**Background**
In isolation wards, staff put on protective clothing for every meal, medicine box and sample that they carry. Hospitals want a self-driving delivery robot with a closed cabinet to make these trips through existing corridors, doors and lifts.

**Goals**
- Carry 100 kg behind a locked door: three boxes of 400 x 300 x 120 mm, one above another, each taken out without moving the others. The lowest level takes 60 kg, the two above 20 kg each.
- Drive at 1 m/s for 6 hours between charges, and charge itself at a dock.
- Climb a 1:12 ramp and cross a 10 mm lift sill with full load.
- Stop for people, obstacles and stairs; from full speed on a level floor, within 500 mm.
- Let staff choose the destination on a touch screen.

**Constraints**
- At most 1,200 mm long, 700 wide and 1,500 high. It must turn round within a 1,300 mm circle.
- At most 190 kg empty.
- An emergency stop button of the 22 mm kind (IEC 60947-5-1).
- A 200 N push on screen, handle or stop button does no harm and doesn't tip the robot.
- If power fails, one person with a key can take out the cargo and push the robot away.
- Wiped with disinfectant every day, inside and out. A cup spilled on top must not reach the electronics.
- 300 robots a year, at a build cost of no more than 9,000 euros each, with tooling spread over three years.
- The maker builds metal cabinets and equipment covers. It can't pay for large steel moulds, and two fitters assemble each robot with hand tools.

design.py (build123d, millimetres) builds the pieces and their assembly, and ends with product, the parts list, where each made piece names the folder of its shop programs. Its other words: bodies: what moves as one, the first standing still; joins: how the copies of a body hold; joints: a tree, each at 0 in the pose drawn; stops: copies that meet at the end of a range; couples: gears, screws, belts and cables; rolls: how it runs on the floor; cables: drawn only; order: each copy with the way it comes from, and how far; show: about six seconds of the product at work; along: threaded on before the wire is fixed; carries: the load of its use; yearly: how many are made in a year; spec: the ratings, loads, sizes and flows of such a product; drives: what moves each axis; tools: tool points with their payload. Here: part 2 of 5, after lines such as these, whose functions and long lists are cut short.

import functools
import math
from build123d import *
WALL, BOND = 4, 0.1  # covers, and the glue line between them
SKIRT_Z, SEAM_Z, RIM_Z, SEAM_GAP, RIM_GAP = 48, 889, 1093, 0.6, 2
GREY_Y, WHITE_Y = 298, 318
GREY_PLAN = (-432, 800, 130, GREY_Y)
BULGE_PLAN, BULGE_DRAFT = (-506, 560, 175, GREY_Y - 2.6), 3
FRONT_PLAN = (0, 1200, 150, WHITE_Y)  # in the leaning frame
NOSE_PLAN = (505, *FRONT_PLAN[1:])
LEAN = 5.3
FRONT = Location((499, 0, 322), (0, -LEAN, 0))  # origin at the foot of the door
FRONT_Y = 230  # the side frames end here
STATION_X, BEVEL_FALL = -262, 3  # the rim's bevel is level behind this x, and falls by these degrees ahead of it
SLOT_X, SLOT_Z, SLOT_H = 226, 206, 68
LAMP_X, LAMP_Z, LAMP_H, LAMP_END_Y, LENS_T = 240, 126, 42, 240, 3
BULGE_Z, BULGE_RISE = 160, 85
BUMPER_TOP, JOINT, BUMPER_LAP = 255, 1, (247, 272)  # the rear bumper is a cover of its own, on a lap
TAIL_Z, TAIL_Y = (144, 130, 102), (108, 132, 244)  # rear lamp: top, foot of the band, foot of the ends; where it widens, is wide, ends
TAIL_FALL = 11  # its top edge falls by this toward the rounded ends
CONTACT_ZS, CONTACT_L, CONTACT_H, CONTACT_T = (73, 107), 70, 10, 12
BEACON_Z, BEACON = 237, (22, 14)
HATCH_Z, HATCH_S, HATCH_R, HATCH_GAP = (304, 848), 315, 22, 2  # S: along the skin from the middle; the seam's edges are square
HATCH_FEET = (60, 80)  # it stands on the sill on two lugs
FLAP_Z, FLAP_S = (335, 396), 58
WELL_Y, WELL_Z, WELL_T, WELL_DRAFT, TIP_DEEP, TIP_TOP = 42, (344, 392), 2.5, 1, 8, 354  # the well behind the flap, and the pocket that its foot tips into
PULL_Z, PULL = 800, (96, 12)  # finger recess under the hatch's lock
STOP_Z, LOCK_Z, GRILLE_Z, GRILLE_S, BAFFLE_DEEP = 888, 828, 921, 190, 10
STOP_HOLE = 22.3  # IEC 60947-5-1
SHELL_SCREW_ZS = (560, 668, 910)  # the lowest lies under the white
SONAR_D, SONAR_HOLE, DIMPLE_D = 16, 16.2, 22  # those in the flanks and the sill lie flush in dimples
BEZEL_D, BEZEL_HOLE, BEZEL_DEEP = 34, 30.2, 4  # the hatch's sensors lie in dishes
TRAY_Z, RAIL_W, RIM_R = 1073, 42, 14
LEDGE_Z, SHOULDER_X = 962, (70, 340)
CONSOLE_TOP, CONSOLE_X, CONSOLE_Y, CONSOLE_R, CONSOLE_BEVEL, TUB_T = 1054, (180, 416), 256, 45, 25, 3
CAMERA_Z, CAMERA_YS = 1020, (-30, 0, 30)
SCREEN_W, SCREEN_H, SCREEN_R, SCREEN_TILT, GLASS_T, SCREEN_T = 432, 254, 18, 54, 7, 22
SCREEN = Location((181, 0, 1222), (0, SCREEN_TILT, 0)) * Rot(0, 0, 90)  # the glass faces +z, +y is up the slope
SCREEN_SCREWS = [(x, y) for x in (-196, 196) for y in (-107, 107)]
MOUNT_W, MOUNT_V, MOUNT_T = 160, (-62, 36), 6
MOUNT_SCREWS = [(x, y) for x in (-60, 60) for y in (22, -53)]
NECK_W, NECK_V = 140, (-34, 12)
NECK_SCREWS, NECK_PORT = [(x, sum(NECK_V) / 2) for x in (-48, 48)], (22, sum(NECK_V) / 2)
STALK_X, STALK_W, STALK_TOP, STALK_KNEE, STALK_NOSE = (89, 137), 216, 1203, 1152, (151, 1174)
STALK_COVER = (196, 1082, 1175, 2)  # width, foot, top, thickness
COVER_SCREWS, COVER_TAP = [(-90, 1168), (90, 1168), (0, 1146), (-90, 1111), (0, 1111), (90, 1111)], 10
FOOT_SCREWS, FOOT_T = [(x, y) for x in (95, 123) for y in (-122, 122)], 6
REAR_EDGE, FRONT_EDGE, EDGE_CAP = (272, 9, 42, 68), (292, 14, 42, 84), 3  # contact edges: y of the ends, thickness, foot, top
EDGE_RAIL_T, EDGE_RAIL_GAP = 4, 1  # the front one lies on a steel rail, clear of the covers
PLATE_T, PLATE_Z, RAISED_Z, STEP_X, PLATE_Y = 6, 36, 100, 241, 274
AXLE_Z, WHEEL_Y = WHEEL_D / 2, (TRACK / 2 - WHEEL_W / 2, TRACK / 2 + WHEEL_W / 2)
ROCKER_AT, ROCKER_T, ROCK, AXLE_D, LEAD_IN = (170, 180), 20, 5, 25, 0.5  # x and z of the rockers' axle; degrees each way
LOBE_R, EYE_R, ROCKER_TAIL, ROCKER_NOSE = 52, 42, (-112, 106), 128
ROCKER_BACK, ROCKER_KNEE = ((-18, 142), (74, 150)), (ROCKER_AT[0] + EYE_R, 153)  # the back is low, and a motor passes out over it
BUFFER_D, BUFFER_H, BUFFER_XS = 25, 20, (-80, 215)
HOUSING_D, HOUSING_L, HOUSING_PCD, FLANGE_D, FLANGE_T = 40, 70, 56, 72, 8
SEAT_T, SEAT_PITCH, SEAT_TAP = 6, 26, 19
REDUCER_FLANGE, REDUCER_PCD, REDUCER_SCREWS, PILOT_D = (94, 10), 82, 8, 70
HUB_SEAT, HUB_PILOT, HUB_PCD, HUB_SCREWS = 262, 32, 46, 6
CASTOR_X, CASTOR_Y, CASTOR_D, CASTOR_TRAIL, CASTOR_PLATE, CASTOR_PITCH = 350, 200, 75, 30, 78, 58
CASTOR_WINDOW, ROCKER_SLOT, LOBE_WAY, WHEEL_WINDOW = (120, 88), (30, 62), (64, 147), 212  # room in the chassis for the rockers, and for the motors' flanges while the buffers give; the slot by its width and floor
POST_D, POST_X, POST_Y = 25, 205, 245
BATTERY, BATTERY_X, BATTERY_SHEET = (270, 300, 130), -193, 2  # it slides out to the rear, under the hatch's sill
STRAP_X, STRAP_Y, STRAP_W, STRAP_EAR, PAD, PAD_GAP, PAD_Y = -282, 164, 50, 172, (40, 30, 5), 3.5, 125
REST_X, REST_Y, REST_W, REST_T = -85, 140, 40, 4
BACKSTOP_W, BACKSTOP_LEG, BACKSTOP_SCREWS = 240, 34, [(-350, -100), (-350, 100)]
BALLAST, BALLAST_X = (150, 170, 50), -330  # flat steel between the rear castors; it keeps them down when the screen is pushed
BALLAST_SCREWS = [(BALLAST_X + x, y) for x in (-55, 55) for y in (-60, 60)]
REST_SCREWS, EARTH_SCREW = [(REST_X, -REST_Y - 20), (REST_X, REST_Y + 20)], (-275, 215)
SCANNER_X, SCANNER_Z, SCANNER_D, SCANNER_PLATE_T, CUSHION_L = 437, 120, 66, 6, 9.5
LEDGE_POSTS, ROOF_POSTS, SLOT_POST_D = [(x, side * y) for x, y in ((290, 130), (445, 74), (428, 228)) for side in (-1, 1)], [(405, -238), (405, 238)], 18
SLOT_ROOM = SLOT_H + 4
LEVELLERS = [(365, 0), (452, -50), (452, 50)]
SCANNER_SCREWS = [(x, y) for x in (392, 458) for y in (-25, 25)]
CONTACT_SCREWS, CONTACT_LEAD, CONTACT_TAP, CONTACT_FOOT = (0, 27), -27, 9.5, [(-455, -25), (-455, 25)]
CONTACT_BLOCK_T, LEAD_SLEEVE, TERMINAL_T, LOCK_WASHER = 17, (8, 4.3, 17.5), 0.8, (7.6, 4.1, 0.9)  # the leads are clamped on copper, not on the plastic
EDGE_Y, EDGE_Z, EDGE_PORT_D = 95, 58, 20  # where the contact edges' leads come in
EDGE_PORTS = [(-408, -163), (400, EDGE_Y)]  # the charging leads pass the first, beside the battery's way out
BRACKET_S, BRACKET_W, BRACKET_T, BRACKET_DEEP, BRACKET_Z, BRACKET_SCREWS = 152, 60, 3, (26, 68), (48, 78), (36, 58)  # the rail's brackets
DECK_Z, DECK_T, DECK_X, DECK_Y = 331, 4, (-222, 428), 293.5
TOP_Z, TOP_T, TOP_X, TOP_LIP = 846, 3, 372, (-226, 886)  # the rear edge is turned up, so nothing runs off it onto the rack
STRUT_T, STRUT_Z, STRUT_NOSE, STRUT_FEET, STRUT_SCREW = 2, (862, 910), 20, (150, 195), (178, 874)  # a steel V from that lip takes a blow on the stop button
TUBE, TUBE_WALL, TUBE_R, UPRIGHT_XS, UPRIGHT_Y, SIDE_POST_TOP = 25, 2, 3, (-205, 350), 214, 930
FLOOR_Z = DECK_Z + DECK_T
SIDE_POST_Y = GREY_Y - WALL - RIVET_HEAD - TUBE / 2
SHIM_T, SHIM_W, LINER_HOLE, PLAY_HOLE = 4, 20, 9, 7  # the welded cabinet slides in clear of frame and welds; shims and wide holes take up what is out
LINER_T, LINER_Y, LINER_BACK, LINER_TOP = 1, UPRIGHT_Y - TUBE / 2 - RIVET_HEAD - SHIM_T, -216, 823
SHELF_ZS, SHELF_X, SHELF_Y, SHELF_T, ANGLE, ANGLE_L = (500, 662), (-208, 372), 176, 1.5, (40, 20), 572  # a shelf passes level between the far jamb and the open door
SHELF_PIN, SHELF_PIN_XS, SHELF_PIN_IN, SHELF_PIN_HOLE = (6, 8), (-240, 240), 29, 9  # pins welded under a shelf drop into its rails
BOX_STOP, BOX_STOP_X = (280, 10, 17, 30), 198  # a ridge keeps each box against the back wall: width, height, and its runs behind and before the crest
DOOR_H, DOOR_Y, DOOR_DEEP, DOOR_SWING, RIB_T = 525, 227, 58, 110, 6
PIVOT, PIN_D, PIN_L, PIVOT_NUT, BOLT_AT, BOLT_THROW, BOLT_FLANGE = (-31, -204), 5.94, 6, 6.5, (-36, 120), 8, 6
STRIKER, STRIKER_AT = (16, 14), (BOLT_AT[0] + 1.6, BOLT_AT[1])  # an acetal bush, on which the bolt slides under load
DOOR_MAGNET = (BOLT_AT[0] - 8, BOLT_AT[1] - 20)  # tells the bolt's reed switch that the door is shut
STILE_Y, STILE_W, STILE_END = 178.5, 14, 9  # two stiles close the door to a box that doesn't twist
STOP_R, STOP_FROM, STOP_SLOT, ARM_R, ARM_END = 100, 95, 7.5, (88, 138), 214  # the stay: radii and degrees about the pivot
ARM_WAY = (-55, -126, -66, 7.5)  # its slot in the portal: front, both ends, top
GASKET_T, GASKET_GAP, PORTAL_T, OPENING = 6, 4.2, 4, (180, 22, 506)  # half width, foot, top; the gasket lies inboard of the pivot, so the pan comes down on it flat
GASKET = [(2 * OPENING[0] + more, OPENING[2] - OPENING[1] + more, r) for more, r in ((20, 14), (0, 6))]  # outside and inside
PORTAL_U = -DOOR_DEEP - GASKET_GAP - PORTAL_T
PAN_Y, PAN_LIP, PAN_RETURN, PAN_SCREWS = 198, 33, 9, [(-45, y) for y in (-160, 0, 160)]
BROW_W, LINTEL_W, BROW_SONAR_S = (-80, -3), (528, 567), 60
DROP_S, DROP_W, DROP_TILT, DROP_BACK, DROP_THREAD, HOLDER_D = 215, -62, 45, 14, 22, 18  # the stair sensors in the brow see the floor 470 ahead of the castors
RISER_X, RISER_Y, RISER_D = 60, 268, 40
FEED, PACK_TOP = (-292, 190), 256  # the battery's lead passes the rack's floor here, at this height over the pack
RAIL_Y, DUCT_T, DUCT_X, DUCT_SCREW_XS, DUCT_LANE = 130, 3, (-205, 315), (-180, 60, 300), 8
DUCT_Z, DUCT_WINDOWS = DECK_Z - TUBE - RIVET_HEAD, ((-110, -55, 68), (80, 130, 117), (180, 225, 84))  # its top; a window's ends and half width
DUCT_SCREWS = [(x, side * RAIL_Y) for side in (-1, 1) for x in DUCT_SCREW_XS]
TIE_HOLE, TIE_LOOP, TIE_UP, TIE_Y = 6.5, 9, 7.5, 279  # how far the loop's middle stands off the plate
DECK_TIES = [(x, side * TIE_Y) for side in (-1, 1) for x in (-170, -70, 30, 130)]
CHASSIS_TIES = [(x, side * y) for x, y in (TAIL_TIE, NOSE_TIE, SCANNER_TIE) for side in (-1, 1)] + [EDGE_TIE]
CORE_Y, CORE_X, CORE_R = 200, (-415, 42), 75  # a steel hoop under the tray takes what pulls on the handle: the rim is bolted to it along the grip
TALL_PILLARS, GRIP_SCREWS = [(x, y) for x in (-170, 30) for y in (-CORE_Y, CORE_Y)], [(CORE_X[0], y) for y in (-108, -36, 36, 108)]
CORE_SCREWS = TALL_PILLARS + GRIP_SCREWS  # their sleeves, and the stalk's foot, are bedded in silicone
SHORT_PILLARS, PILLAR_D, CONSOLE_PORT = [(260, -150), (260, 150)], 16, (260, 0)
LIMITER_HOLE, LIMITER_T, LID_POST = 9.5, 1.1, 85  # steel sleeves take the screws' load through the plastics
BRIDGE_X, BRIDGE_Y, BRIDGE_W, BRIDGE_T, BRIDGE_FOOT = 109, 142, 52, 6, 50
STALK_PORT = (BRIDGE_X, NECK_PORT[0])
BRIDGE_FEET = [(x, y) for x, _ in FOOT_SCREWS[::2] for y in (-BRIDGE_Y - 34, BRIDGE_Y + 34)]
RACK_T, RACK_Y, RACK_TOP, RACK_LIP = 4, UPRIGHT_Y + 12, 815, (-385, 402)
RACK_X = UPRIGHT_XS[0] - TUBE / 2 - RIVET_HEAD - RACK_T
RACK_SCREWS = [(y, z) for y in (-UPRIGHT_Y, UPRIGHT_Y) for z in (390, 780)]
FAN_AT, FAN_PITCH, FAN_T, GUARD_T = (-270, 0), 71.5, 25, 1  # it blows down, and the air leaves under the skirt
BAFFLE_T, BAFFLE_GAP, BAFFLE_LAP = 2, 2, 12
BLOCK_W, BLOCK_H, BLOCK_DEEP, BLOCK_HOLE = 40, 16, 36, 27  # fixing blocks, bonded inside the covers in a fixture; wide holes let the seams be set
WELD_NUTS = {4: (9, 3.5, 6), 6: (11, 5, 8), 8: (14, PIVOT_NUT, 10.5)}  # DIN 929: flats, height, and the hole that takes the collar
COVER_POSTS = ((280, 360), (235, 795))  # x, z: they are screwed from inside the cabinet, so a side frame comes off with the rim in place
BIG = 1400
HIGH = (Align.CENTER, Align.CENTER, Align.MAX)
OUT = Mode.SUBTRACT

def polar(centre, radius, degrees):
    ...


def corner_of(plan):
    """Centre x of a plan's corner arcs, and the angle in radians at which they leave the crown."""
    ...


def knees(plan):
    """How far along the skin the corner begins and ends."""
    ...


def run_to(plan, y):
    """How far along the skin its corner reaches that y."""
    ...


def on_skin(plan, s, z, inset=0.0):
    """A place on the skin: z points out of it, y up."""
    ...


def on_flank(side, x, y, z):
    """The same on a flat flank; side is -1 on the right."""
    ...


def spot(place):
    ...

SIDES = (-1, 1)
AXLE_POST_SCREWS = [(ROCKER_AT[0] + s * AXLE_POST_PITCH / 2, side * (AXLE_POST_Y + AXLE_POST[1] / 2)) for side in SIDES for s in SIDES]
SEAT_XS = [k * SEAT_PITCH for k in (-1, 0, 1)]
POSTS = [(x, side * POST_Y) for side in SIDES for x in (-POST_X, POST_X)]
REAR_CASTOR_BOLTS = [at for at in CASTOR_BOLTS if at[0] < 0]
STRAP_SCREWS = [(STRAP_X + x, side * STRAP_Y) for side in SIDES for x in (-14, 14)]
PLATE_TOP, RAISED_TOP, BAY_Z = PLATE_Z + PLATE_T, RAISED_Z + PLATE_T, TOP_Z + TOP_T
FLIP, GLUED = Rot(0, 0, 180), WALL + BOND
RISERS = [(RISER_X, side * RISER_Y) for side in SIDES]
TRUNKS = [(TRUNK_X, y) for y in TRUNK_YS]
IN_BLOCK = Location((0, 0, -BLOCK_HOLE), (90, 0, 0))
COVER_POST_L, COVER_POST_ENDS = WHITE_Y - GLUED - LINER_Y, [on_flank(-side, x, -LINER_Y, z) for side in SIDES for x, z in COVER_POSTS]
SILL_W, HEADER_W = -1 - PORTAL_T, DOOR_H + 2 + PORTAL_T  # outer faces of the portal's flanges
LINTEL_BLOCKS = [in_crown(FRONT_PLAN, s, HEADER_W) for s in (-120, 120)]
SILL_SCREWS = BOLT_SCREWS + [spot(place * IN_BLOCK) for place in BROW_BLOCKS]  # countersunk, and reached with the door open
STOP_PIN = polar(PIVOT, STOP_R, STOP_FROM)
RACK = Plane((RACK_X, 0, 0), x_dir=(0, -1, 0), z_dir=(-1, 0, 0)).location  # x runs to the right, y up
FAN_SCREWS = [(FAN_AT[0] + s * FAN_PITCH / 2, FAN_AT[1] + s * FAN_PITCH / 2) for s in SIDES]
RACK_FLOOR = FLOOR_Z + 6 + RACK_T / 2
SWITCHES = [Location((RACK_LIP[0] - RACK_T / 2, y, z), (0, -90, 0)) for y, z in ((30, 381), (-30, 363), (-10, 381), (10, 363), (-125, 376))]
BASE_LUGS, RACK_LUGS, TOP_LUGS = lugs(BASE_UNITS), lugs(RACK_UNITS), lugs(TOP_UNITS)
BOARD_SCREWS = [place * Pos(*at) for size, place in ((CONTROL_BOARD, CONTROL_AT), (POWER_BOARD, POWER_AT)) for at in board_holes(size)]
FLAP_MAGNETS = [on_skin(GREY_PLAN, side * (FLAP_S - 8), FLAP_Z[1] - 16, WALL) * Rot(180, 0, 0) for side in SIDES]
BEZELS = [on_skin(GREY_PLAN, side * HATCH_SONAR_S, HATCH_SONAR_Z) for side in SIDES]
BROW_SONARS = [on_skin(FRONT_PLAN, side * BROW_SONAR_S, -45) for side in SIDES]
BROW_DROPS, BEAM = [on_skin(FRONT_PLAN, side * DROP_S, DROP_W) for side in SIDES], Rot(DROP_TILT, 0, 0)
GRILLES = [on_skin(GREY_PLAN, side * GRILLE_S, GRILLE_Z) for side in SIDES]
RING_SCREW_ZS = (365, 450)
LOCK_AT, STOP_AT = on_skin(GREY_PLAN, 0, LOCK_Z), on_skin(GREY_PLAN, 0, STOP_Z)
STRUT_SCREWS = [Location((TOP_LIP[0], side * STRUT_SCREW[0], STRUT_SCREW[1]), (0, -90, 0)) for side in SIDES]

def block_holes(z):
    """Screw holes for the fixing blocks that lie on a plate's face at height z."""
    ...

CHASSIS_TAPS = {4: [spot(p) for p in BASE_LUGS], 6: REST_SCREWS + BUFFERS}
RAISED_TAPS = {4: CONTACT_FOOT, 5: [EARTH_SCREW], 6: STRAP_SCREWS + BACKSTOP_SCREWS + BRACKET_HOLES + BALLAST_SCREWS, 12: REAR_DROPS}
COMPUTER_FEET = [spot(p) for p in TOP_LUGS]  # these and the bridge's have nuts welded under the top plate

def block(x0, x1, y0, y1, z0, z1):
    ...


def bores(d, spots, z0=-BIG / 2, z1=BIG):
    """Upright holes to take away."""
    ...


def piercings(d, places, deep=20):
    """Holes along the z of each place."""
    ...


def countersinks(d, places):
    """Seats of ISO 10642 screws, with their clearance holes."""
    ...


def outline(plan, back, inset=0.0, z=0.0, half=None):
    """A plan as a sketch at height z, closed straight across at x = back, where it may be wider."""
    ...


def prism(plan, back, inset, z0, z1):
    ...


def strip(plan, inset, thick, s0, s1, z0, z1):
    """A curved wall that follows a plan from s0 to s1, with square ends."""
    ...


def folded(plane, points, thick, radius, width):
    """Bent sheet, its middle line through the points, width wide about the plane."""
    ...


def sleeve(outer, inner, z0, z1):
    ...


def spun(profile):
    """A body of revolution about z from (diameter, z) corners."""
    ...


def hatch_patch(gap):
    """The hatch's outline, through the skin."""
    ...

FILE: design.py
def make_hatch():
    with BuildPart() as hatch:
        add(strip(GREY_PLAN, 0, WALL, -HATCH_S - 5, HATCH_S + 5, *HATCH_Z))
        add(hatch_patch(HATCH_GAP), mode=Mode.INTERSECT)
        add([strip(GREY_PLAN, 0, WALL, *sorted(side * s for s in HATCH_FEET), HATCH_Z[0], HATCH_Z[0] + HATCH_GAP) for side in SIDES])
        add(strip(GREY_PLAN, -5, 15, -FLAP_S, FLAP_S, *FLAP_Z), mode=OUT)
        add(piercings(BEZEL_HOLE, BEZELS), mode=OUT)
        with BuildSketch(Plane(LOCK_AT)):
            Circle(19.2 / 2)  # cam lock, 19 with flats of 16
            Rectangle(16.2, 20, mode=Mode.INTERSECT)
            with Locations((0, PULL_Z - LOCK_Z)):
                SlotOverall(*PULL)
        extrude(amount=10, both=True, mode=OUT)
    return hatch.part


def make_pull_back():
    """Closes the hatch's finger recess from behind."""
    half, high = PULL[0] / 2 + 8, PULL[1] / 2 + 6
    with BuildPart() as back:
        add(strip(GREY_PLAN, GLUED, WALL, -half, half, PULL_Z - high, PULL_Z + high))
    return back.part


def make_sonar_bezel():
    body, floor = BEZEL_HOLE - 0.2, -BEZEL_DEEP
    with BuildPart() as bezel:
        add(spun([(SONAR_HOLE, floor), (SONAR_D + 5, floor), (body - 1, 1), (BEZEL_D - 1, 1), (BEZEL_D, BOND), (body, BOND), (body, floor - 3), (SONAR_HOLE, floor - 3)]))
    return bezel.part


def make_flap():
    with BuildPart() as flap:
        add(strip(GREY_PLAN, 0, WALL, 1 - FLAP_S, FLAP_S - 1, FLAP_Z[0] + 1, FLAP_Z[1] - 1))
    return flap.part


def tapered(half, z0, z1, radius, end):
    """A rounded block from the hatch's apex forward to that x, with the mould's draft."""
    with BuildPart() as body:
        with BuildSketch(Plane.YZ.offset(GREY_PLAN[0])):
            with Locations((0, (z0 + z1) / 2)):
                RectangleRounded(2 * half, z1 - z0, radius)
        extrude(amount=end - GREY_PLAN[0], taper=WELL_DRAFT)
    return body.part


def flap_well(wall):
    """The well, up to the rack's lip, and the blind pocket under it into which the flap's foot tips; with a wall, their outside.
    The floor lies low enough to pass under the sockets as the hatch tips."""
    (foot, top), lip = WELL_Z, RACK_LIP[0] - RACK_T / 2 - 1
    return [tapered(WELL_Y + wall, foot - wall, top + wall, 1 + wall, lip), tapered(FLAP_S + wall, FLAP_Z[0] - wall, TIP_TOP + wall, 1 + wall, GREY_PLAN[0] + GLUED + TIP_DEEP + wall)]


def make_flap_frame():
    """Backs the flap and shuts its well off from the rest of the bay; its tongue hooks the hatch behind the sill."""
    with BuildPart() as frame:
        add(tapered(FLAP_S + 15, HATCH_Z[0] - 6, FLAP_Z[1] + 15, 4, RACK_LIP[0]))
        add(prism(GREY_PLAN, 0, GLUED + WELL_T, 0, BIG), mode=OUT)
        add(flap_well(WELL_T))
        add(prism(GREY_PLAN, 0, GLUED, 0, BIG), mode=Mode.INTERSECT)
        add(flap_well(0) + piercings(8.1, FLAP_MAGNETS, 4), mode=OUT)
    return frame.part


def make_hatch_lap():
    """The hatch lies on four of these."""
    with BuildPart() as lap:
        add(strip(GREY_PLAN, WALL + BOND, WALL, FLAP_S + 30, HATCH_S + 15, -18, 18))
    return lap.part


def make_bumper_lap():
    """Ties sill and shell together, and backs the bumper's seam."""
    end = knees(GREY_PLAN)[1] + STATION_X - corner_of(GREY_PLAN)[0]
    with BuildPart() as lap:
        add(strip(GREY_PLAN, GLUED, WALL, -end, end, *BUMPER_LAP))
    return lap.part


def make_speaker_baffle():
    """A flat seat behind the grille."""
    with BuildPart() as baffle:
        add(sleeve(72, 62, -BAFFLE_DEEP, 0))
        add(prism(GREY_PLAN, 0, GLUED, GRILLE_Z - 50, GRILLE_Z + 50).moved(GRILLES[1].inverse()), mode=Mode.INTERSECT)
    return baffle.part


@functools.cache
def bulge_body(inset, more=0):
    """The rear bumper as one solid: the bulge flows into the grey body."""
    proud, flank, sections = GREY_PLAN[0] - BULGE_PLAN[0], GREY_Y + more * math.tan(math.radians(BULGE_DRAFT)), []
    share = lambda s: (1 + math.cos(math.pi * min(max(s, 0), 1) ** 1.15)) / 2
    for s in (k / 12 for k in range(13)):
        slope = proud * (share(s - 0.001) - share(s + 0.001)) / (0.002 * BULGE_RISE) * (0 < s < 1)
        f = share(s) - 0.85 * inset * (math.hypot(1, slope) - 1) / proud
        sections.append(outline(tuple(g + f * (b - g) for g, b in zip(GREY_PLAN, BULGE_PLAN)), STATION_X + more, inset, BULGE_Z + s * BULGE_RISE, flank))
    with BuildPart() as body:
        loft(sections)
        extrude(sections[0], amount=BULGE_Z - SKIRT_Z + more, dir=(0, 0, -1))
        extrude(sections[-1], amount=BUMPER_TOP - BULGE_Z - BULGE_RISE + more, dir=(0, 0, 1))
    return body.part


def tail_windows():
    """Rear lamp, charging strips and infrared window, seen from behind."""
    (top, band, foot), (widens, wide, end) = TAIL_Z, TAIL_Y
    with BuildSketch(Plane.YZ.offset(BULGE_PLAN[0] - 5)) as sketch:
        with BuildLine():
            half = [(widens, band), (wide, foot), (end, foot), (end, top - TAIL_FALL), (wide, top)]
            Polyline(*half, *[(-y, z) for y, z in half[::-1]], close=True)
        make_face()
        fillet(sketch.vertices(), 14)
        with Locations([(0, z) for z in CONTACT_ZS]):
            SlotOverall(CONTACT_L + 2, CONTACT_H + 2)
        with Locations((0, BEACON_Z)):
            RectangleRounded(*BEACON, 4)
        with Locations((EDGE_Y, EDGE_Z)):
            Circle(4)
    return sketch.sketch


@functools.cache
def make_rear_bumper():
    with BuildPart() as bumper:
        add(bulge_body(0))
        add(bulge_body(WALL, 10), mode=OUT)
        extrude(tail_windows(), amount=150, dir=(1, 0, 0), mode=OUT)
    return bumper.part


def make_rear_lens():
    end = run_to(BULGE_PLAN, TAIL_Y[2]) + 8
    with BuildPart() as lens:
        add(strip(BULGE_PLAN, GLUED, LENS_T, -end, end, TAIL_Z[2] - 6, TAIL_Z[0] + 6))
        add(strip(BULGE_PLAN, 0, 15, 6 - TAIL_Y[0], TAIL_Y[0] - 6, 0, TAIL_Z[1] - 5), mode=OUT)
    return lens.part


# ======== Front: bumper, slot, brow, door
def make_front_lens():
    start = knees(NOSE_PLAN)[1] + corner_of(NOSE_PLAN)[0] - LAMP_X + 8
    with BuildPart() as lens:
        add(strip(NOSE_PLAN, GLUED, LENS_T, run_to(NOSE_PLAN, FRONT_Y + 4), start, -LAMP_H / 2 - 6, LAMP_H / 2 + 6))
    return lens.part


def front_panel(plan, y, z0, z1):
    with BuildPart() as panel:
        add(strip(plan, 0, WALL, -run_to(plan, y), run_to(plan, y), z0, z1))
    return panel.part


def make_front_bumper():
    """Notched behind the contact edge for its lead and its rail's brackets."""
    notches = [(EDGE_Y, 4, EDGE_Z + 4)] + [(side * BRACKET_S, BRACKET_W / 2 + 2, BRACKET_Z[1] + 2) for side in SIDES]
    with BuildPart() as bumper:
        add(front_panel(NOSE_PLAN, FRONT_Y - SEAM_GAP, SKIRT_Z, SLOT_Z - SLOT_H / 2))
        add([strip(NOSE_PLAN, -5, 15, s - half, s + half, 0, top) for s, half, top in notches], mode=OUT)
    return bumper.part


def make_edge_rail():
    y, _, foot, top = FRONT_EDGE
    with BuildPart() as rail:
        add(strip(NOSE_PLAN, -EDGE_RAIL_GAP - EDGE_RAIL_T, EDGE_RAIL_T, -run_to(NOSE_PLAN, y), run_to(NOSE_PLAN, y), foot, top))
        add(piercings(16, [on_skin(NOSE_PLAN, EDGE_Y, EDGE_Z)]), mode=OUT)  # passes the lead's plug
    return rail.part


def make_edge_bracket():
    """A channel that takes a knock on the rail to the chassis; z points out of the skin, y up."""
    (near, far), (foot, top), nose = BRACKET_DEEP, BRACKET_Z, EDGE_RAIL_GAP - BRACKET_W ** 2 / 8 / NOSE_PLAN[1]
    half, web, knee = (BRACKET_W - BRACKET_T) / 2, RAISED_Z - BRACKET_T / 2, RAISED_Z - 10
    with BuildPart() as bracket:
        add(folded(Plane.XY, [(-half, foot), (-half, web), (half, web), (half, foot)], BRACKET_T, BRACKET_T, 2 * far))
        with BuildSketch(Plane.ZY):
            Polygon((-far, RAISED_Z), (-far, knee), (-20, foot), (nose, foot), (nose, top), (-10, top), (-near, knee), (-near, RAISED_Z), align=None)
        extrude(amount=BRACKET_W, both=True, mode=Mode.INTERSECT)
        add(piercings(6.6, [Location((0, RAISED_Z, -deep), (90, 0, 0)) for deep in BRACKET_SCREWS]), mode=OUT)
    return bracket.part


def make_brow():
    with BuildPart() as brow:
        add(front_panel(FRONT_PLAN, FRONT_Y - SEAM_GAP, *BROW_W))
        add(piercings(SONAR_HOLE, BROW_SONARS), mode=OUT)
        with BuildSketch(*(Plane(place) for place in BROW_DROPS)):
            with Locations((0, WALL / 2)):
                SlotOverall(18, 10, rotation=90)  # the stair sensors' windows
        extrude(amount=10, both=True, mode=OUT)
    return brow.part


HOLDER_END = -(GLUED + 0.3) / math.cos(math.radians(DROP_TILT))


def make_sensor_holder():
    """Aims a stair sensor down through the brow; z runs along the beam."""
    with BuildPart() as holder:
        add(sleeve(HOLDER_D, 12, -DROP_BACK - DROP_THREAD, HOLDER_D))
        split(bisect_by=Plane((0, 0, HOLDER_END), z_dir=(0, math.tan(math.radians(DROP_TILT)), 1)), keep=Keep.BOTTOM)
    return holder.part


def make_lintel():
    return front_panel(FRONT_PLAN, FRONT_Y - SEAM_GAP, *LINTEL_W)


def make_door_skin():
    with BuildPart() as skin:
        add(front_panel(FRONT_PLAN, DOOR_Y, 0, DOOR_H))
        with BuildSketch(Plane(on_skin(FRONT_PLAN, 165, DOOR_H - 120))):
            SlotOverall(110, 24, rotation=90)  # finger pull
        extrude(amount=10, both=True, mode=OUT)
    return skin.part


def make_slot_liner():
    with BuildPart() as liner:
        with BuildSketch(Plane.XZ):
            with Locations((SLOT_X + SLOT_H / 2 + 200, SLOT_Z)):
                SlotCenterToCenter(400, SLOT_ROOM + 2 * WALL)
                SlotCenterToCenter(400, SLOT_ROOM, mode=OUT)
        extrude(amount=WHITE_Y, both=True)
        add(prism(NOSE_PLAN, 0, WALL + 1.5, 0, DECK_Z), mode=Mode.INTERSECT)
        with BuildSketch(Plane.XY.offset(SLOT_Z - SLOT_ROOM / 2)):
            with Locations((SCANNER_X - 12, 0)):
                RectangleRounded(98, 74, 8)
        extrude(amount=-WALL, mode=OUT)
    return liner.part


LEDGE_POST_L, ROOF_POST_L = SLOT_Z - SLOT_ROOM / 2 - GLUED - RAISED_TOP, DECK_Z - SLOT_Z - SLOT_ROOM / 2 - GLUED


def slot_post(length):
    """z = 0 is the end that is screwed down."""
    with BuildPart() as post:
        Cylinder(SLOT_POST_D / 2, length, align=HIGH)
        add(bores(5, [(0, 0)], -10, 0), mode=OUT)  # takes an M4 insert
    return post.part


def make_ledge_post():
    return slot_post(LEDGE_POST_L)


def make_roof_post():
    return slot_post(ROOF_POST_L)


def make_portal():
    """The door's frame; its sill and header carry the pivots."""
    mid, (half, foot, top) = PORTAL_U + PORTAL_T / 2, OPENING
    sill, header = SILL_W + PORTAL_T / 2, HEADER_W - PORTAL_T / 2
    with BuildPart() as portal:
        add(folded(Plane.XZ, [(0, sill), (mid, sill), (mid, header), (0, header)], PORTAL_T, 5, 2 * DOOR_Y))
        add(prism(FRONT_PLAN, -200, WALL + 1, -50, 600), mode=Mode.INTERSECT)
        with BuildSketch(Plane.YZ.offset(mid)):
            with Locations((0, (foot + top) / 2)):
                RectangleRounded(2 * half, top - foot, 6)
        extrude(amount=PORTAL_T, both=True, mode=OUT)
        add(block(PORTAL_U - 1, *ARM_WAY[:3], SILL_W - 1, ARM_WAY[3]), mode=OUT)
        add(bores(WELD_NUTS[8][2], [PIVOT]) + bores(WELD_NUTS[8][2], [STOP_PIN], -20, 10), mode=OUT)
        add(countersinks(4, at_z(SILL_SCREWS, SILL_W + PORTAL_T)), mode=OUT)
        add(bores(4, [spot(p * IN_BLOCK) for p in LINTEL_BLOCKS], DOOR_H), mode=OUT)
        add(bores(13, [BOLT_AT], -20, 10), mode=OUT)
    return portal.part


def make_door_rib():
    with BuildPart() as rib:
        extrude(outline(FRONT_PLAN, -400, WALL + BOND), amount=RIB_T, dir=(0, 0, 1))
        add(block(1 - DOOR_DEEP, 10, 8 - DOOR_Y, DOOR_Y - 8, 0, RIB_T), mode=Mode.INTERSECT)
        fillet(rib.edges().filter_by(Axis.Z).group_by(Axis.X)[0], 10)
        add(bores(8, [PIVOT]) + bores(4, PAN_SCREWS), mode=OUT)
    return rib.part


def sector(r0, r1, start, end):
    """Part of a ring about the door's pivot."""
    with BuildSketch() as sketch:
        with BuildLine():
            for r in (r0, r1):
                CenterArc(PIVOT, r, start, end - start)
            for angle in (start, end):
                Line(polar(PIVOT, r0, angle), polar(PIVOT, r1, angle))
        make_face()
    return sketch.sketch


def make_door_stay():
    """The lower rib. Its arm swings out from under the deck until the hook meets the stop screw."""
    end = STOP_FROM + DOOR_SWING - math.degrees((STOP_SLOT - PIN_D) / 2 / STOP_R)
    with BuildPart() as stay:
        add(make_door_rib())
        with BuildSketch():
            add([sector(STOP_R, ARM_R[1], 90, ARM_END), sector(*ARM_R, end - 5, ARM_END)])
        extrude(amount=RIB_T, dir=(0, 0, 1))
        with BuildSketch():
            SlotArc(Edge.make_circle(STOP_R, Plane((*PIVOT, 0)), STOP_FROM, end), STOP_SLOT)
            with Locations(STRIKER_AT):
                Circle(STRIKER[0] / 2)
            with Locations(DOOR_MAGNET):
                Circle(8.1 / 2)
        extrude(amount=RIB_T, mode=OUT)
    return stay.part

def make_door_pan():
    """Folded on all four edges; the lower flange covers the bolt's end."""
    back, lip, turn, side = LINER_T / 2 - DOOR_DEEP, PAN_LIP - DOOR_DEEP, PAN_RETURN - DOOR_DEEP, PAN_Y - LINER_T / 2
    foot, top, relief = RIB_T + LINER_T / 2, DOOR_H - RIB_T - LINER_T / 2, 3.5
    with BuildPart() as pan:
        add(folded(Plane.XZ, [(lip, foot), (back, foot), (back, top), (lip, top)], LINER_T, 1.5, 2 * (PAN_Y - relief)))
        add(folded(Plane.XY.offset(DOOR_H / 2), [(turn, -side), (back, -side), (back, side), (turn, side)], LINER_T, 1.5, DOOR_H - 2 * (RIB_T + relief)))
        add(bores(4.5, PAN_SCREWS), mode=OUT)
    return pan.part


def make_door_stile():
    """A channel between pan and skin; its front flange follows the crown."""
    back, deep = LINER_T + BOND + LINER_T / 2 - DOOR_DEEP, GLUED + LINER_T / 2
    crown = FRONT_PLAN[1]
    front = [(math.sqrt((crown - deep) ** 2 - y ** 2) - crown, y) for y in (STILE_Y, STILE_Y + STILE_W)]
    return folded(Plane.XY, [(back, STILE_Y + STILE_W), (back, STILE_Y), *front], LINER_T, 1.5, DOOR_H - 2 * STILE_END)


def make_gasket():
    with BuildPart() as gasket:
        with BuildSketch():
            RectangleRounded(*GASKET[0])
            RectangleRounded(*GASKET[1], mode=OUT)
        extrude(amount=GASKET_T)
    return gasket.part


def portal_x(z):
    """x of the portal's back at height z."""
    return FRONT.position.X + PORTAL_U / math.cos(math.radians(LEAN)) - (z - FRONT.position.Z) * math.tan(math.radians(LEAN))


def make_liner_side():
    with BuildPart() as side:
        with BuildSketch():
            Polygon((LINER_BACK, FLOOR_Z), (portal_x(FLOOR_Z), FLOOR_Z), (portal_x(LINER_TOP), LINER_TOP), (LINER_BACK, LINER_TOP), align=None)
            with Locations([(x, z - 12) for x in UPRIGHT_XS for z in SHELF_ZS]):
                Circle(LINER_HOLE / 2, mode=OUT)
            with Locations(list(COVER_POSTS)):
                Circle(PLAY_HOLE / 2, mode=OUT)
        extrude(amount=LINER_T)
    return side.part


def make_liner_floor():
    """Floor and back wall; the floor lies flat on the deck, which carries the load."""
    x, z = LINER_BACK + LINER_T / 2, FLOOR_Z + LINER_T / 2
    return folded(Plane.XZ, [(portal_x(FLOOR_Z + LINER_T), z), (x, z), (x, LINER_TOP - LINER_T)], LINER_T, 1.5, 2 * (LINER_Y - LINER_T))


def make_liner_roof():
    with BuildPart() as roof:
        add(block(LINER_BACK, portal_x(LINER_TOP), LINER_T - LINER_Y, LINER_Y - LINER_T, LINER_TOP - LINER_T, LINER_TOP))
    return roof.part


def make_shelf():
    (x0, x1), z = SHELF_X, SHELF_T / 2
    return folded(Plane.XZ, [(x0, 18), (x0, z), (x1, z), (x1, 18)], SHELF_T, 2, 2 * SHELF_Y)


def make_box_stop():
    """A ridge folded from sheet, with closed ends; x = 0 is its rear toe."""
    wide, high, *runs = BOX_STOP
    toes = [SHELF_T * math.hypot(1, run / high) for run in runs]
    inside = 1 - sum(toes) / sum(runs)
    with BuildPart() as stop:
        with BuildSketch(Plane.XZ):
            Polygon((0, 0), (sum(runs), 0), (runs[0], high), align=None)
        extrude(amount=wide / 2, both=True)
        fillet(stop.edges().group_by(Axis.Z)[-1], 3)
        with BuildSketch(Plane.XZ):
            Polygon((toes[0], 0), (sum(runs) - toes[1], 0), (toes[0] + inside * runs[0], inside * high), align=None)
        extrude(amount=wide / 2 - SHELF_T, both=True, mode=OUT)
    return stop.part


def make_shelf_pin():
    d, length = SHELF_PIN
    return spun([(0, 0), (d, 0), (d, length - 3), (d - 3, length), (0, length)])


def make_shelf_rail():
    with BuildPart() as rail:
        with BuildSketch(Plane.YZ):
            Polygon((0, 0), (ANGLE[0], 0), (ANGLE[0], TUBE_WALL), (TUBE_WALL, TUBE_WALL), (TUBE_WALL, ANGLE[1]), (0, ANGLE[1]), align=None)
        extrude(amount=ANGLE_L / 2, both=True)
        add(piercings(PLAY_HOLE, [on_flank(1, s * (UPRIGHT_XS[1] - UPRIGHT_XS[0]) / 2, 0, 12) for s in SIDES], 5), mode=OUT)
        add(bores(SHELF_PIN_HOLE, [(x, SHELF_PIN_IN) for x in SHELF_PIN_XS]), mode=OUT)
    return rail.part


# ======== Console, stalk and screen
def console_plan(inset, z):
    with BuildSketch(Plane.XY.offset(z)) as sketch:
        with Locations((sum(CONSOLE_X) / 2, 0)):
            RectangleRounded(CONSOLE_X[1] - CONSOLE_X[0] - 2 * inset, 2 * (CONSOLE_Y - inset), CONSOLE_R - inset)
    return sketch.sketch


def console_body(inset, more=0):
    rise, lean = CONSOLE_TOP - LEDGE_Z - CONSOLE_BEVEL, 4
    with BuildPart() as body:
        loft([console_plan(lean + CONSOLE_BEVEL + 0.41 * inset, LEDGE_Z + inset), console_plan(lean + inset, LEDGE_Z + CONSOLE_BEVEL + 0.41 * inset), console_plan(inset - lean * more / rise, CONSOLE_TOP + more)], ruled=True)
        fillet(body.edges().filter_by(lambda e: e.bounding_box().size.Z < 0.1 and e.center().Z < CONSOLE_TOP - 1), 12 - inset)
    return body.part


CAMERA_AT = Location((CONSOLE_X[1] - 8, 0, CAMERA_Z), (0, 90, 0)) * Rot(0, 0, 90)
LID_Z = LEDGE_Z + LIMITER_T + LID_POST + 2 * TUB_T  # the lid lies on its sleeves, just clear of the tub
READER_AT = Pos(340, 120, LID_Z)


def make_console():
    with BuildPart() as tub:
        add(console_body(0))
        add(console_body(TUB_T, 10), mode=OUT)
        add(bores(LIMITER_HOLE, SHORT_PILLARS) + bores(20, [CONSOLE_PORT]), mode=OUT)
        add(piercings(14, [CAMERA_AT * Pos(y, 0) for y in CAMERA_YS]), mode=OUT)
    return tub.part


def make_console_lid():
    with BuildPart() as lid:
        extrude(console_plan(-1, 0), amount=WALL)
        add(bores(LIMITER_HOLE, SHORT_PILLARS), mode=OUT)
    return lid.part


def screen_body(inset, more=0):
    deep, flare = SCREEN_T - GLASS_T, 7
    with BuildPart() as body:
        for z in (inset - SCREEN_T, more - GLASS_T):
            shrink = flare * (-GLASS_T - z) / deep + 1.1 * inset
            with BuildSketch(Plane.XY.offset(z)):
                RectangleRounded(SCREEN_W - 2 * shrink, SCREEN_H - 2 * shrink, SCREEN_R - shrink)
        loft(ruled=True)
        fillet(body.edges().group_by(Axis.Z)[0], 8 - inset)
    return body.part


def make_screen_shell():
    with BuildPart() as shell:
        add(screen_body(0))
        add(screen_body(TUB_T, 10), mode=OUT)
        add(bores(3.4, SCREEN_SCREWS) + bores(4.5, MOUNT_SCREWS) + bores(16, [NECK_PORT]), mode=OUT)
    return shell.part


def make_screen_mount():
    with BuildPart() as mount:
        with BuildSketch():
            with Locations((0, sum(MOUNT_V) / 2)):
                RectangleRounded(MOUNT_W, MOUNT_V[1] - MOUNT_V[0], 10)
        extrude(amount=MOUNT_T)
        add(bores(4.5, MOUNT_SCREWS) + bores(5, NECK_SCREWS) + bores(EDGE_PORT_D + 1, [NECK_PORT]), mode=OUT)
    return mount.part


NECK = SCREEN * Pos(0, 0, -SCREEN_T - MOUNT_T)
COVER_AT = Plane((STALK_X[0] + STALK_COVER[3], 0, 0), x_dir=(0, -1, 0), z_dir=(-1, 0, 0)).location


def stalk_body(inset):
    """An arm that bends forward, and the neck on it."""
    (x0, x1), (nose_x, nose_z) = STALK_X, STALK_NOSE
    rounds = {(x1, STALK_KNEE): 25, (nose_x, nose_z): 12, (nose_x, STALK_TOP): 24, (x0, STALK_TOP): 28}
    with BuildPart() as body:
        with BuildSketch(Plane.XZ) as side:
            Polygon((x0, TRAY_Z - 20), (x1, TRAY_Z - 20), *rounds, align=None)
            for corner, radius in rounds.items():
                fillet(side.vertices().sort_by_distance((*corner, 0))[0], radius)
            if inset:
                offset(amount=-inset)
        extrude(amount=STALK_W / 2 - inset, both=True)
        fillet(body.faces().filter_by(Axis.Y).edges().filter_by(lambda e: e.center().Z > TRAY_Z), 7 - inset)
        with BuildSketch(Plane(NECK).offset(-1.5 * inset)):
            with Locations((0, sum(NECK_V) / 2)):
                RectangleRounded(NECK_W - 2 * inset, NECK_V[1] - NECK_V[0] - 2 * inset, 9 - inset)
        extrude(amount=-56)
        split(bisect_by=Plane.XY.offset(TRAY_Z + 1.5 * inset))
    return body.part


def cover_seat():
    wide, foot, top, _ = STALK_COVER
    with BuildSketch(Plane(COVER_AT)) as seat:
        with Locations((0, (foot + top) / 2)):
            RectangleRounded(wide + 0.6, top - foot + 0.6, 4.3)
    return seat.sketch


def stalk_foot():
    with BuildSketch(Plane.XY.offset(TRAY_Z)) as foot:
        with Locations((sum(STALK_X) / 2 - 2, 0)):
            RectangleRounded(58, STALK_W + 50, 8)
    return foot.sketch


def stalk_room():
    """The hollow and its window, less the bosses of the cover's screws."""
    wide, foot, top, thick = STALK_COVER
    with BuildPart() as room:
        add(stalk_body(WALL))
        split(bisect_by=Plane.YZ.offset(STALK_X[0] + thick + WALL))
        with BuildSketch(Plane(COVER_AT)):
            with Locations((0, (foot + top) / 2 - 1)):
                RectangleRounded(wide - 32, top - foot - 14, 6)
        extrude(amount=-2 * WALL)
        with BuildSketch(Plane(COVER_AT)):
            with Locations(COVER_SCREWS):
                Circle(4.5)
        extrude(amount=-100, mode=OUT)
    return room.part


def make_stalk():
    with BuildPart() as stalk:
        add(stalk_body(0))
        extrude(stalk_foot(), amount=FOOT_T)
        add(stalk_room(), mode=OUT)
        extrude(cover_seat(), amount=2 * STALK_COVER[3], mode=OUT)
        add(piercings(3, [COVER_AT * Pos(*at) for at in COVER_SCREWS], COVER_TAP), mode=OUT)
        add(piercings(5.5, [NECK * Pos(*at) for at in NECK_SCREWS], 8) + piercings(EDGE_PORT_D, [NECK * Pos(*NECK_PORT)], 8), mode=OUT)
        add(bores(6.6, FOOT_SCREWS) + bores(20, [STALK_PORT], TRAY_Z, TRAY_Z + 10), mode=OUT)
    return stalk.part


def make_stalk_cover():
    wide, foot, top, thick = STALK_COVER
    with BuildPart() as cover:
        with BuildSketch():
            with Locations((0, (foot + top) / 2)):
                RectangleRounded(wide, top - foot, 4)
            with Locations(COVER_SCREWS):
                Circle(3.2 / 2, mode=OUT)
        extrude(amount=thick)
    return cover.part


def make_bridge():
    """Carries the stalk through the rim."""
    y, z0, z1 = BRIDGE_Y, BAY_Z + BRIDGE_T / 2, TRAY_Z - WALL - BRIDGE_T / 2
    with BuildPart() as bridge:
        add(folded(Plane.YZ.offset(BRIDGE_X), [(-y - BRIDGE_FOOT, z0), (-y, z0), (-y, z1), (y, z1), (y, z0), (y + BRIDGE_FOOT, z0)], BRIDGE_T, 8, BRIDGE_W))
        add(bores(6, FOOT_SCREWS) + bores(6.6, BRIDGE_FEET) + bores(20, [STALK_PORT]), mode=OUT)
    return bridge.part


def make_handle_core():
    back, front = CORE_X
    with BuildPart() as core:
        with BuildLine() as path:
            FilletPolyline((front, -CORE_Y), (back, -CORE_Y), (back, CORE_Y), (front, CORE_Y), radius=CORE_R)
        with BuildSketch(Plane.YZ.offset(front)):
            with Locations((-CORE_Y, 0)):
                RectangleRounded(TUBE, TUBE, TUBE_R)
                RectangleRounded(TUBE - 2 * TUBE_WALL, TUBE - 2 * TUBE_WALL, TUBE_R - TUBE_WALL, mode=OUT)
        sweep(path=path.line)
        add(bores(6.6, CORE_SCREWS) + bores(LIMITER_HOLE, CORE_SCREWS, 0), mode=OUT)  # the rim's sleeves stand on the lower wall
    return core.part


def post_profile(d, length, thread):
    """Half section of a post that is tapped at both ends."""
    deep = 3.5 * thread
    return [(0, deep), (thread, deep), (thread, 0), (d - 1, 0), (d, 0.5), (d, length - 0.5), (d - 1, length), (thread, length), (thread, length - deep), (0, length - deep)]


POST_L, TALL_L, SHORT_L = DECK_Z - PLATE_TOP, TRAY_Z - WALL - TUBE - BAY_Z, LEDGE_Z - WALL - BAY_Z


def make_deck_post():
    return spun(post_profile(POST_D, POST_L, 8))


def make_tall_pillar():
    return spun(post_profile(PILLAR_D, TALL_L, 6))


def make_short_pillar():
    return spun(post_profile(PILLAR_D, SHORT_L, 6))


def make_fixing_block():
    with BuildPart() as fixing:
        with BuildSketch(Plane.XZ):
            with Locations((0, -BLOCK_DEEP / 2)):
                Rectangle(BLOCK_W, BLOCK_DEEP)
            with Locations((0, -BLOCK_HOLE)):
                Circle(2.5, mode=OUT)  # takes an M4 insert, or clears an M4 screw
        extrude(amount=-BLOCK_H)
    return fixing.part


def make_cover_post():
    with BuildPart() as post:
        with BuildSketch(Plane.XZ):
            with Locations((0, -COVER_POST_L / 2)):
                Rectangle(BLOCK_W, COVER_POST_L)
        extrude(amount=BLOCK_H / 2, both=True)
        add(bores(5, [(0, 0)], -10, 0), mode=OUT)  # takes an M4 insert
    return post.part


# ======== Chassis and frame
def make_chassis():
    low, high = PLATE_Z + PLATE_T / 2, RAISED_Z + PLATE_T / 2
    with BuildPart() as chassis:
        add(folded(Plane.XZ, [(-520, high), (-STEP_X, high), (-STEP_X, low), (STEP_X, low), (STEP_X, high), (520, high)], PLATE_T, 8, 2 * DECK_Y))
        with BuildSketch() as plan:
            add(outline(BULGE_PLAN, 0, BULGE_PLAN[3] - PLATE_Y))
            add(outline(NOSE_PLAN, 0, GREY_Y - PLATE_Y))
            Rectangle(BIG, 2 * PLATE_Y, mode=Mode.INTERSECT)
            with Locations((POST_X - 15, 0)):
                RectangleRounded(60, 2 * DECK_Y, 6)  # ears for the side frames
            for side in SIDES:
                with Locations((0, side * (WHEEL_Y[0] + 47))):
                    RectangleRounded(WHEEL_WINDOW, 100, 10, mode=OUT)
                with Locations((0, side * (LOBE_WAY[1] + 50))):
                    RectangleRounded(2 * LOBE_WAY[0], 100, 10, mode=OUT)
                with Locations((CASTOR_X, side * CASTOR_Y)):
                    RectangleRounded(*CASTOR_WINDOW, 8, mode=OUT)
            with Locations((BULGE_PLAN[0], 0)):
                RectangleRounded(76, 132, 6, mode=OUT)  # the contact block and its leads stand here
        extrude(amount=DECK_Z, mode=Mode.INTERSECT)
        wide, floor = ROCKER_SLOT
        add([block(STEP_X - PLATE_T, CASTOR_X, side * CASTOR_Y - wide / 2, side * CASTOR_Y + wide / 2, floor, DECK_Z) for side in SIDES], mode=OUT)
        add(bores(9, POSTS + REAR_CASTOR_BOLTS) + bores(6.6, AXLE_POST_SCREWS) + bores(5.5, LEVELLERS) + bores(EDGE_PORT_D, EDGE_PORTS), mode=OUT)
        add(bores(PLAY_HOLE, LEDGE_POSTS + block_holes(PLATE_TOP) + block_holes(RAISED_TOP)) + bores(TIE_HOLE, CHASSIS_TIES), mode=OUT)
        for d, spots in [*CHASSIS_TAPS.items(), *RAISED_TAPS.items()]:
            add(bores(d, spots), mode=OUT)
    return chassis.part


def make_deck():
    with BuildPart() as deck:
        with BuildSketch(Plane.XY.offset(DECK_Z)) as plan:
            with Locations((sum(DECK_X) / 2, 0)):
                Rectangle(DECK_X[1] - DECK_X[0], 2 * DECK_Y)
            chamfer(plan.vertices().group_by(Axis.X)[-1], 60)
            with Locations([(DECK_X[0], side * (DECK_Y - 25)) for side in SIDES]):
                RectangleRounded(2 * (DECK_X[0] - STATION_X + 18), 50, 8)  # ears for the grey shell
        extrude(amount=DECK_T)
        add(bores(9, POSTS) + bores(6.6, AXLE_POST_SCREWS) + bores(PLAY_HOLE, ROOF_POSTS + block_holes(DECK_Z)) + bores(RISER_D, RISERS) + bores(TIE_HOLE, DECK_TIES), mode=OUT)
    return deck.part


def make_top_plate():
    x, z = TOP_LIP[0] + TOP_T / 2, TOP_Z + TOP_T / 2
    with BuildPart() as top:
        add(folded(Plane.XZ, [(x, TOP_LIP[1]), (x, z), (TOP_X, z)], TOP_T, TOP_T, 2 * DECK_Y))
        chamfer(top.edges().filter_by(Axis.Z).group_by(Axis.X)[-1], 60)
        with BuildSketch(Plane.XY.offset(TOP_Z)):
            with Locations([(0, side * (SIDE_POST_Y + TUBE / 2)) for side in SIDES]):
                Rectangle(TUBE + 0.4, 2 * TUBE + 0.4)  # the side posts pass here
        extrude(amount=TOP_T, mode=OUT)
        add(bores(6.6, TALL_PILLARS + SHORT_PILLARS) + bores(PLAY_HOLE, block_holes(TOP_Z)) + bores(RISER_D, RISERS), mode=OUT)
        add(bores(WELD_NUTS[6][2], BRIDGE_FEET) + bores(WELD_NUTS[4][2], COMPUTER_FEET) + piercings(WELD_NUTS[6][2], STRUT_SCREWS), mode=OUT)
    return top.part


STRUT_SEAT = WALL + 0.25 + STRUT_T  # how deep the stop button's nut lies under the skin


def make_stop_bracket():
    """The stop button's nut clamps the shell to its nose."""
    nose, foot = GREY_PLAN[0] + STRUT_SEAT - STRUT_T / 2, TOP_LIP[0] - STRUT_T / 2
    half = [(nose, STRUT_NOSE), *((foot, y) for y in STRUT_FEET)]
    with BuildPart() as bracket:
        add(folded(Plane.XY.offset(sum(STRUT_Z) / 2), [(x, -y) for x, y in half[::-1]] + half, STRUT_T, STRUT_T, STRUT_Z[1] - STRUT_Z[0]))
        add(piercings(STOP_HOLE, [STOP_AT], 10) + piercings(PLAY_HOLE, STRUT_SCREWS, 5), mode=OUT)
    return bracket.part


def square_tube(length, holes=()):
    """Along z; holes are (diameter, face normal, z)."""
    with BuildPart() as tube:
        with BuildSketch():
            RectangleRounded(TUBE, TUBE, TUBE_R)
            RectangleRounded(TUBE - 2 * TUBE_WALL, TUBE - 2 * TUBE_WALL, TUBE_R - TUBE_WALL, mode=OUT)
        extrude(amount=length)
        for d, normal, z in holes:
            with BuildSketch(Plane(Vector(normal) * TUBE / 2 + Vector(0, 0, z), z_dir=normal)):
                Circle(d / 2)
            extrude(amount=-TUBE_WALL, mode=OUT)
    return tube.part


UPRIGHT_L, SIDE_POST_L, FRAME_RAIL_L = TOP_Z - FLOOR_Z, SIDE_POST_TOP - FLOOR_Z, UPRIGHT_XS[1] - UPRIGHT_XS[0] - TUBE
UPRIGHT_HOLES = [(7, (0, side, 0), z - 12 - FLOOR_Z) for side in SIDES for z in SHELF_ZS] + [(7, (-1, 0, 0), z - FLOOR_Z) for _, z in RACK_SCREWS[:2]]  # for rivet nuts
SIDE_POST_HOLES = [(6, (0, 1, 0), z - FLOOR_Z) for z in SHELL_SCREW_ZS + RING_SCREW_ZS]
FRAME_RAIL_HOLES = [(6, (1, 0, 0), x - UPRIGHT_XS[0]) for x in DUCT_SCREW_XS]  # for the cable tray's rivet nuts; they also vent it for welding


def make_upright():
    return square_tube(UPRIGHT_L, UPRIGHT_HOLES)


def make_side_post():
    return square_tube(SIDE_POST_L, SIDE_POST_HOLES)


def make_frame_rail():
    return square_tube(FRAME_RAIL_L, FRAME_RAIL_HOLES)


def make_cable_tray():
    """Closes the room between the deck's rails from below; z = 0 is its top."""
    with BuildPart() as tray:
        with BuildSketch():
            with Locations((sum(DUCT_X) / 2, 0)):
                RectangleRounded(DUCT_X[1] - DUCT_X[0], 2 * RAIL_Y + TUBE, 8)
            for x0, x1, half in DUCT_WINDOWS:
                with Locations(((x0 + x1) / 2, 0)):
                    RectangleRounded(x1 - x0, 2 * half, 6, mode=OUT)
            with Locations(DUCT_SCREWS):
                Circle(5.5 / 2, mode=OUT)  # it is clamped on the rivet nuts' heads
        extrude(amount=-DUCT_T)
    return tray.part


def fan_slots(centre, z):
    """Air passes, a finger doesn't."""
    with BuildSketch(Plane((*centre, z))) as slots:
        for y in range(-30, 31, 10):
            with Locations((0, y)):
                SlotOverall(2 * round(math.sqrt(38 ** 2 - y ** 2)), 6)
    return slots.sketch


def make_rack():
    """The electronics tray behind the hatch; its lip carries the switches behind the flap."""
    x, z, (lip_x, lip_z) = RACK_X + RACK_T / 2, RACK_FLOOR - RACK_T / 2, RACK_LIP
    with BuildPart() as rack:
        add(folded(Plane.XZ, [(x, RACK_TOP), (x, z), (lip_x, z), (lip_x, lip_z)], RACK_T, 5, 2 * RACK_Y))
        add(piercings(5.5, [RACK * Pos(*at) for at in RACK_SCREWS], 5) + piercings(4, RACK_LUGS, 8) + piercings(3, BOARD_SCREWS), mode=OUT)
        extrude(fan_slots(FAN_AT, RACK_FLOOR), amount=-RACK_T, mode=OUT)
        add(bores(4, FAN_SCREWS) + bores(RISER_D, TRUNKS + [FEED]), mode=OUT)
        add(piercings(16.2, SWITCHES, 5), mode=OUT)
    return rack.part


def make_air_baffle():
    """Closes the rack's floor to the skin, so that the fan draws fresh air."""
    rear, front = RACK_LIP[0] + 2 * BAFFLE_LAP, RACK_X - BAFFLE_GAP
    with BuildPart() as baffle:
        add(prism(GREY_PLAN, front, WALL + BAFFLE_GAP, 0, BAFFLE_T))
        add(block(rear, 0, BAFFLE_LAP - RACK_Y, RACK_Y - BAFFLE_LAP, 0, BAFFLE_T), mode=OUT)
        add(block(-BIG, GREY_PLAN[0] + 18, -FLAP_S - 18, FLAP_S + 18, 0, BAFFLE_T), mode=OUT)  # round the flap's frame
        add(bores(16, block_holes(DECK_Z)), mode=OUT)
    return baffle.part


def make_battery_tray():
    x, z, ears = BATTERY[0] / 2 + BATTERY_SHEET / 2 + 0.5, BATTERY_SHEET / 2, STRAP_X - BATTERY_X
    with BuildPart() as tray:
        add(folded(Plane.XZ, [(-BATTERY[0] / 2, z), (x, z), (x, 25)], BATTERY_SHEET, 2, BATTERY[1]))
        add(block(ears - STRAP_W / 2, ears + STRAP_W / 2, -STRAP_EAR, STRAP_EAR, 0, BATTERY_SHEET))
        add(bores(6.6, [(x - BATTERY_X, y) for x, y in STRAP_SCREWS]), mode=OUT)
    return tray.part


def make_battery_rest():
    """Carries the tray's front over the chassis's step."""
    y, z0, z1 = REST_Y, PLATE_TOP + REST_T / 2, RAISED_TOP - REST_T / 2
    with BuildPart() as rest:
        add(folded(Plane.YZ.offset(REST_X), [(-y - 32, z0), (-y, z0), (-y, z1), (y, z1), (y, z0), (y + 32, z0)], REST_T, 5, REST_W))
        add(bores(6.6, REST_SCREWS), mode=OUT)
    return rest.part


def make_battery_stop():
    """Screwed down behind the pack."""
    x, z = BATTERY_X - BATTERY[0] / 2 - 0.5 - REST_T / 2, RAISED_TOP + REST_T / 2
    with BuildPart() as stop:
        add(folded(Plane.XZ, [(x - BACKSTOP_LEG, z), (x, z), (x, z + BACKSTOP_LEG)], REST_T, 5, BACKSTOP_W))
        add(bores(6.6, BACKSTOP_SCREWS), mode=OUT)
    return stop.part


def make_ballast():
    """Hangs under the chassis; z = 0 is its top."""
    with BuildPart() as ballast:
        Box(*BALLAST, align=HIGH)
        add(bores(6.6, [(x - BALLAST_X, y) for x, y in BALLAST_SCREWS]), mode=OUT)
    return ballast.part


def make_battery_strap():
    y, z0, z1 = BATTERY[1] / 2 + BATTERY_SHEET / 2 + 0.5, BATTERY_SHEET / 2, BATTERY[2] + PAD_GAP + BATTERY_SHEET / 2
    with BuildPart() as strap:
        add(folded(Plane.YZ, [(-STRAP_EAR, z0), (-y, z0), (-y, z1), (y, z1), (y, z0), (STRAP_EAR, z0)], BATTERY_SHEET, 2, STRAP_W))
        add(bores(6.6, [(x - STRAP_X, y) for x, y in STRAP_SCREWS]), mode=OUT)
    return strap.part


def make_scanner_plate():
    with BuildPart() as plate:
        with BuildSketch():
            with Locations((SCANNER_X - 25, 0)):
                RectangleRounded(116, 120, 8)
        extrude(amount=SCANNER_PLATE_T)
        add(bores(5, LEVELLERS) + bores(4.5, SCANNER_SCREWS), mode=OUT)
    return plate.part


CONTACT_X = BULGE_PLAN[0] - 3 + CONTACT_T  # the strips' backs


def on_contacts(ys, out=0.0):
    """Places on the back of the contact block, behind both strips."""
    return [Location((CONTACT_X + CONTACT_BLOCK_T + out, y, z), (0, 90, 0)) for z in CONTACT_ZS for y in ys]


def make_contact_block():
    """Low enough for the battery to pass over it."""
    with BuildPart() as holder:
        add(block(CONTACT_X, CONTACT_X + CONTACT_BLOCK_T, -42, 42, CONTACT_ZS[0] - 10, CONTACT_ZS[1] + 6))
        add(block(CONTACT_X, CONTACT_FOOT[0][0] + 10, -42, 42, RAISED_Z - 14, RAISED_Z))
        fillet(holder.edges().filter_by(Axis.X), 2)
        add(piercings(4.5, on_contacts(CONTACT_SCREWS)) + piercings(LEAD_SLEEVE[0] + 0.2, on_contacts([CONTACT_LEAD])) + bores(4.5, CONTACT_FOOT), mode=OUT)
    return holder.part


def make_contact():
    with BuildPart() as contact:
        with BuildSketch():
            SlotOverall(CONTACT_L, CONTACT_H)
        extrude(amount=-CONTACT_T)
        add(bores(4, [(x, 0) for x in (CONTACT_LEAD, *CONTACT_SCREWS)], -CONTACT_TAP, 0), mode=OUT)
    return contact.part


# ======== Drive module; round pieces are built about z, which runs out from the robot's middle
def bolt_circle(pcd, start, count=4, centre=(0, 0)):
    return [polar(centre, pcd / 2, start + 360 * k / count) for k in range(count)]


REDUCER_HOLES, HUB_HOLES = bolt_circle(REDUCER_PCD, 180 / REDUCER_SCREWS, REDUCER_SCREWS), bolt_circle(HUB_PCD, 0, HUB_SCREWS)
HOUSING_HOLES = bolt_circle(HOUSING_PCD, 45, centre=ROCKER_AT)

def rocker_side():
    """The rocker as seen from the side. Tail and belly lie level on their buffers at the ends of its swing."""
    def swung(x, degrees):
        dx, dz = x - ROCKER_AT[0], PLATE_TOP + BUFFER_H - ROCKER_AT[1]
        return polar(ROCKER_AT, math.hypot(dx, dz), math.degrees(math.atan2(dz, dx)) + degrees)

    rump, waist = ROCKER_BACK
    dx, dz = waist[0] - ROCKER_AT[0], waist[1] - ROCKER_AT[1]
    rear = polar(ROCKER_AT, EYE_R, math.degrees(math.atan2(dz, dx) - math.acos(EYE_R / math.hypot(dx, dz))))
    front, nose = polar(ROCKER_AT, EYE_R, 0), CASTOR_X + CASTOR_PLATE / 2
    tail, belly = swung(BUFFER_XS[0] - 15, -ROCK), [swung(BUFFER_XS[1] + x, ROCK) for x in (-20, 15)]
    with BuildSketch() as side:
        with BuildLine():
            Polyline(rear, waist, rump, ROCKER_TAIL, tail, swung(-20, -ROCK), (0, belly[0][1]), *belly, (nose - CASTOR_PLATE - 10, RAISED_TOP), (nose, RAISED_TOP), (nose, ROCKER_NOSE), ROCKER_KNEE, front)
            ThreePointArc(front, polar(ROCKER_AT, EYE_R, 90), rear)
        make_face()
        with Locations((0, AXLE_Z)):
            Circle(LOBE_R)
        for corner, radius in ((waist, 40), (rump, 40), (ROCKER_TAIL, 8), (tail, 3), ((nose, ROCKER_NOSE), 6), (ROCKER_KNEE, 25)):
            fillet(side.vertices().sort_by_distance((*corner, 0))[0], radius)
    return side.sketch


def make_carrier():
    """The rocker, alike on both sides; y is up."""
    wheel, seats = (0, AXLE_Z), [(PILOT_D, (0, AXLE_Z)), (HOUSING_D, ROCKER_AT)]
    with BuildPart() as carrier:
        extrude(rocker_side(), amount=ROCKER_T, dir=(0, 0, 1))
        for d, at in seats:
            add(bores(d, [at]), mode=OUT)
        chamfer([edge for edge in carrier.edges().filter_by(GeomType.CIRCLE) if any(abs(edge.radius - d / 2) < 0.01 and edge.is_closed for d, _ in seats)], LEAD_IN)
        add(bores(5.5, [(x, y + wheel[1]) for x, y in REDUCER_HOLES]) + bores(6, HOUSING_HOLES), mode=OUT)
        add(piercings(6, [Location((CASTOR_X + x, RAISED_TOP, ROCKER_T / 2), (90, 0, 0)) for x in SEAT_XS], SEAT_TAP), mode=OUT)
    return carrier.part


def make_castor_seat():
    with BuildPart() as seat:
        with BuildSketch():
            RectangleRounded(CASTOR_PLATE, CASTOR_PLATE, 8)
            with GridLocations(CASTOR_PITCH, CASTOR_PITCH, 2, 2):
                Circle(4.5, mode=OUT)
        extrude(amount=SEAT_T)
        add(countersinks(6, at_z([(x, 0) for x in SEAT_XS], 0, True)), mode=OUT)
    return seat.part
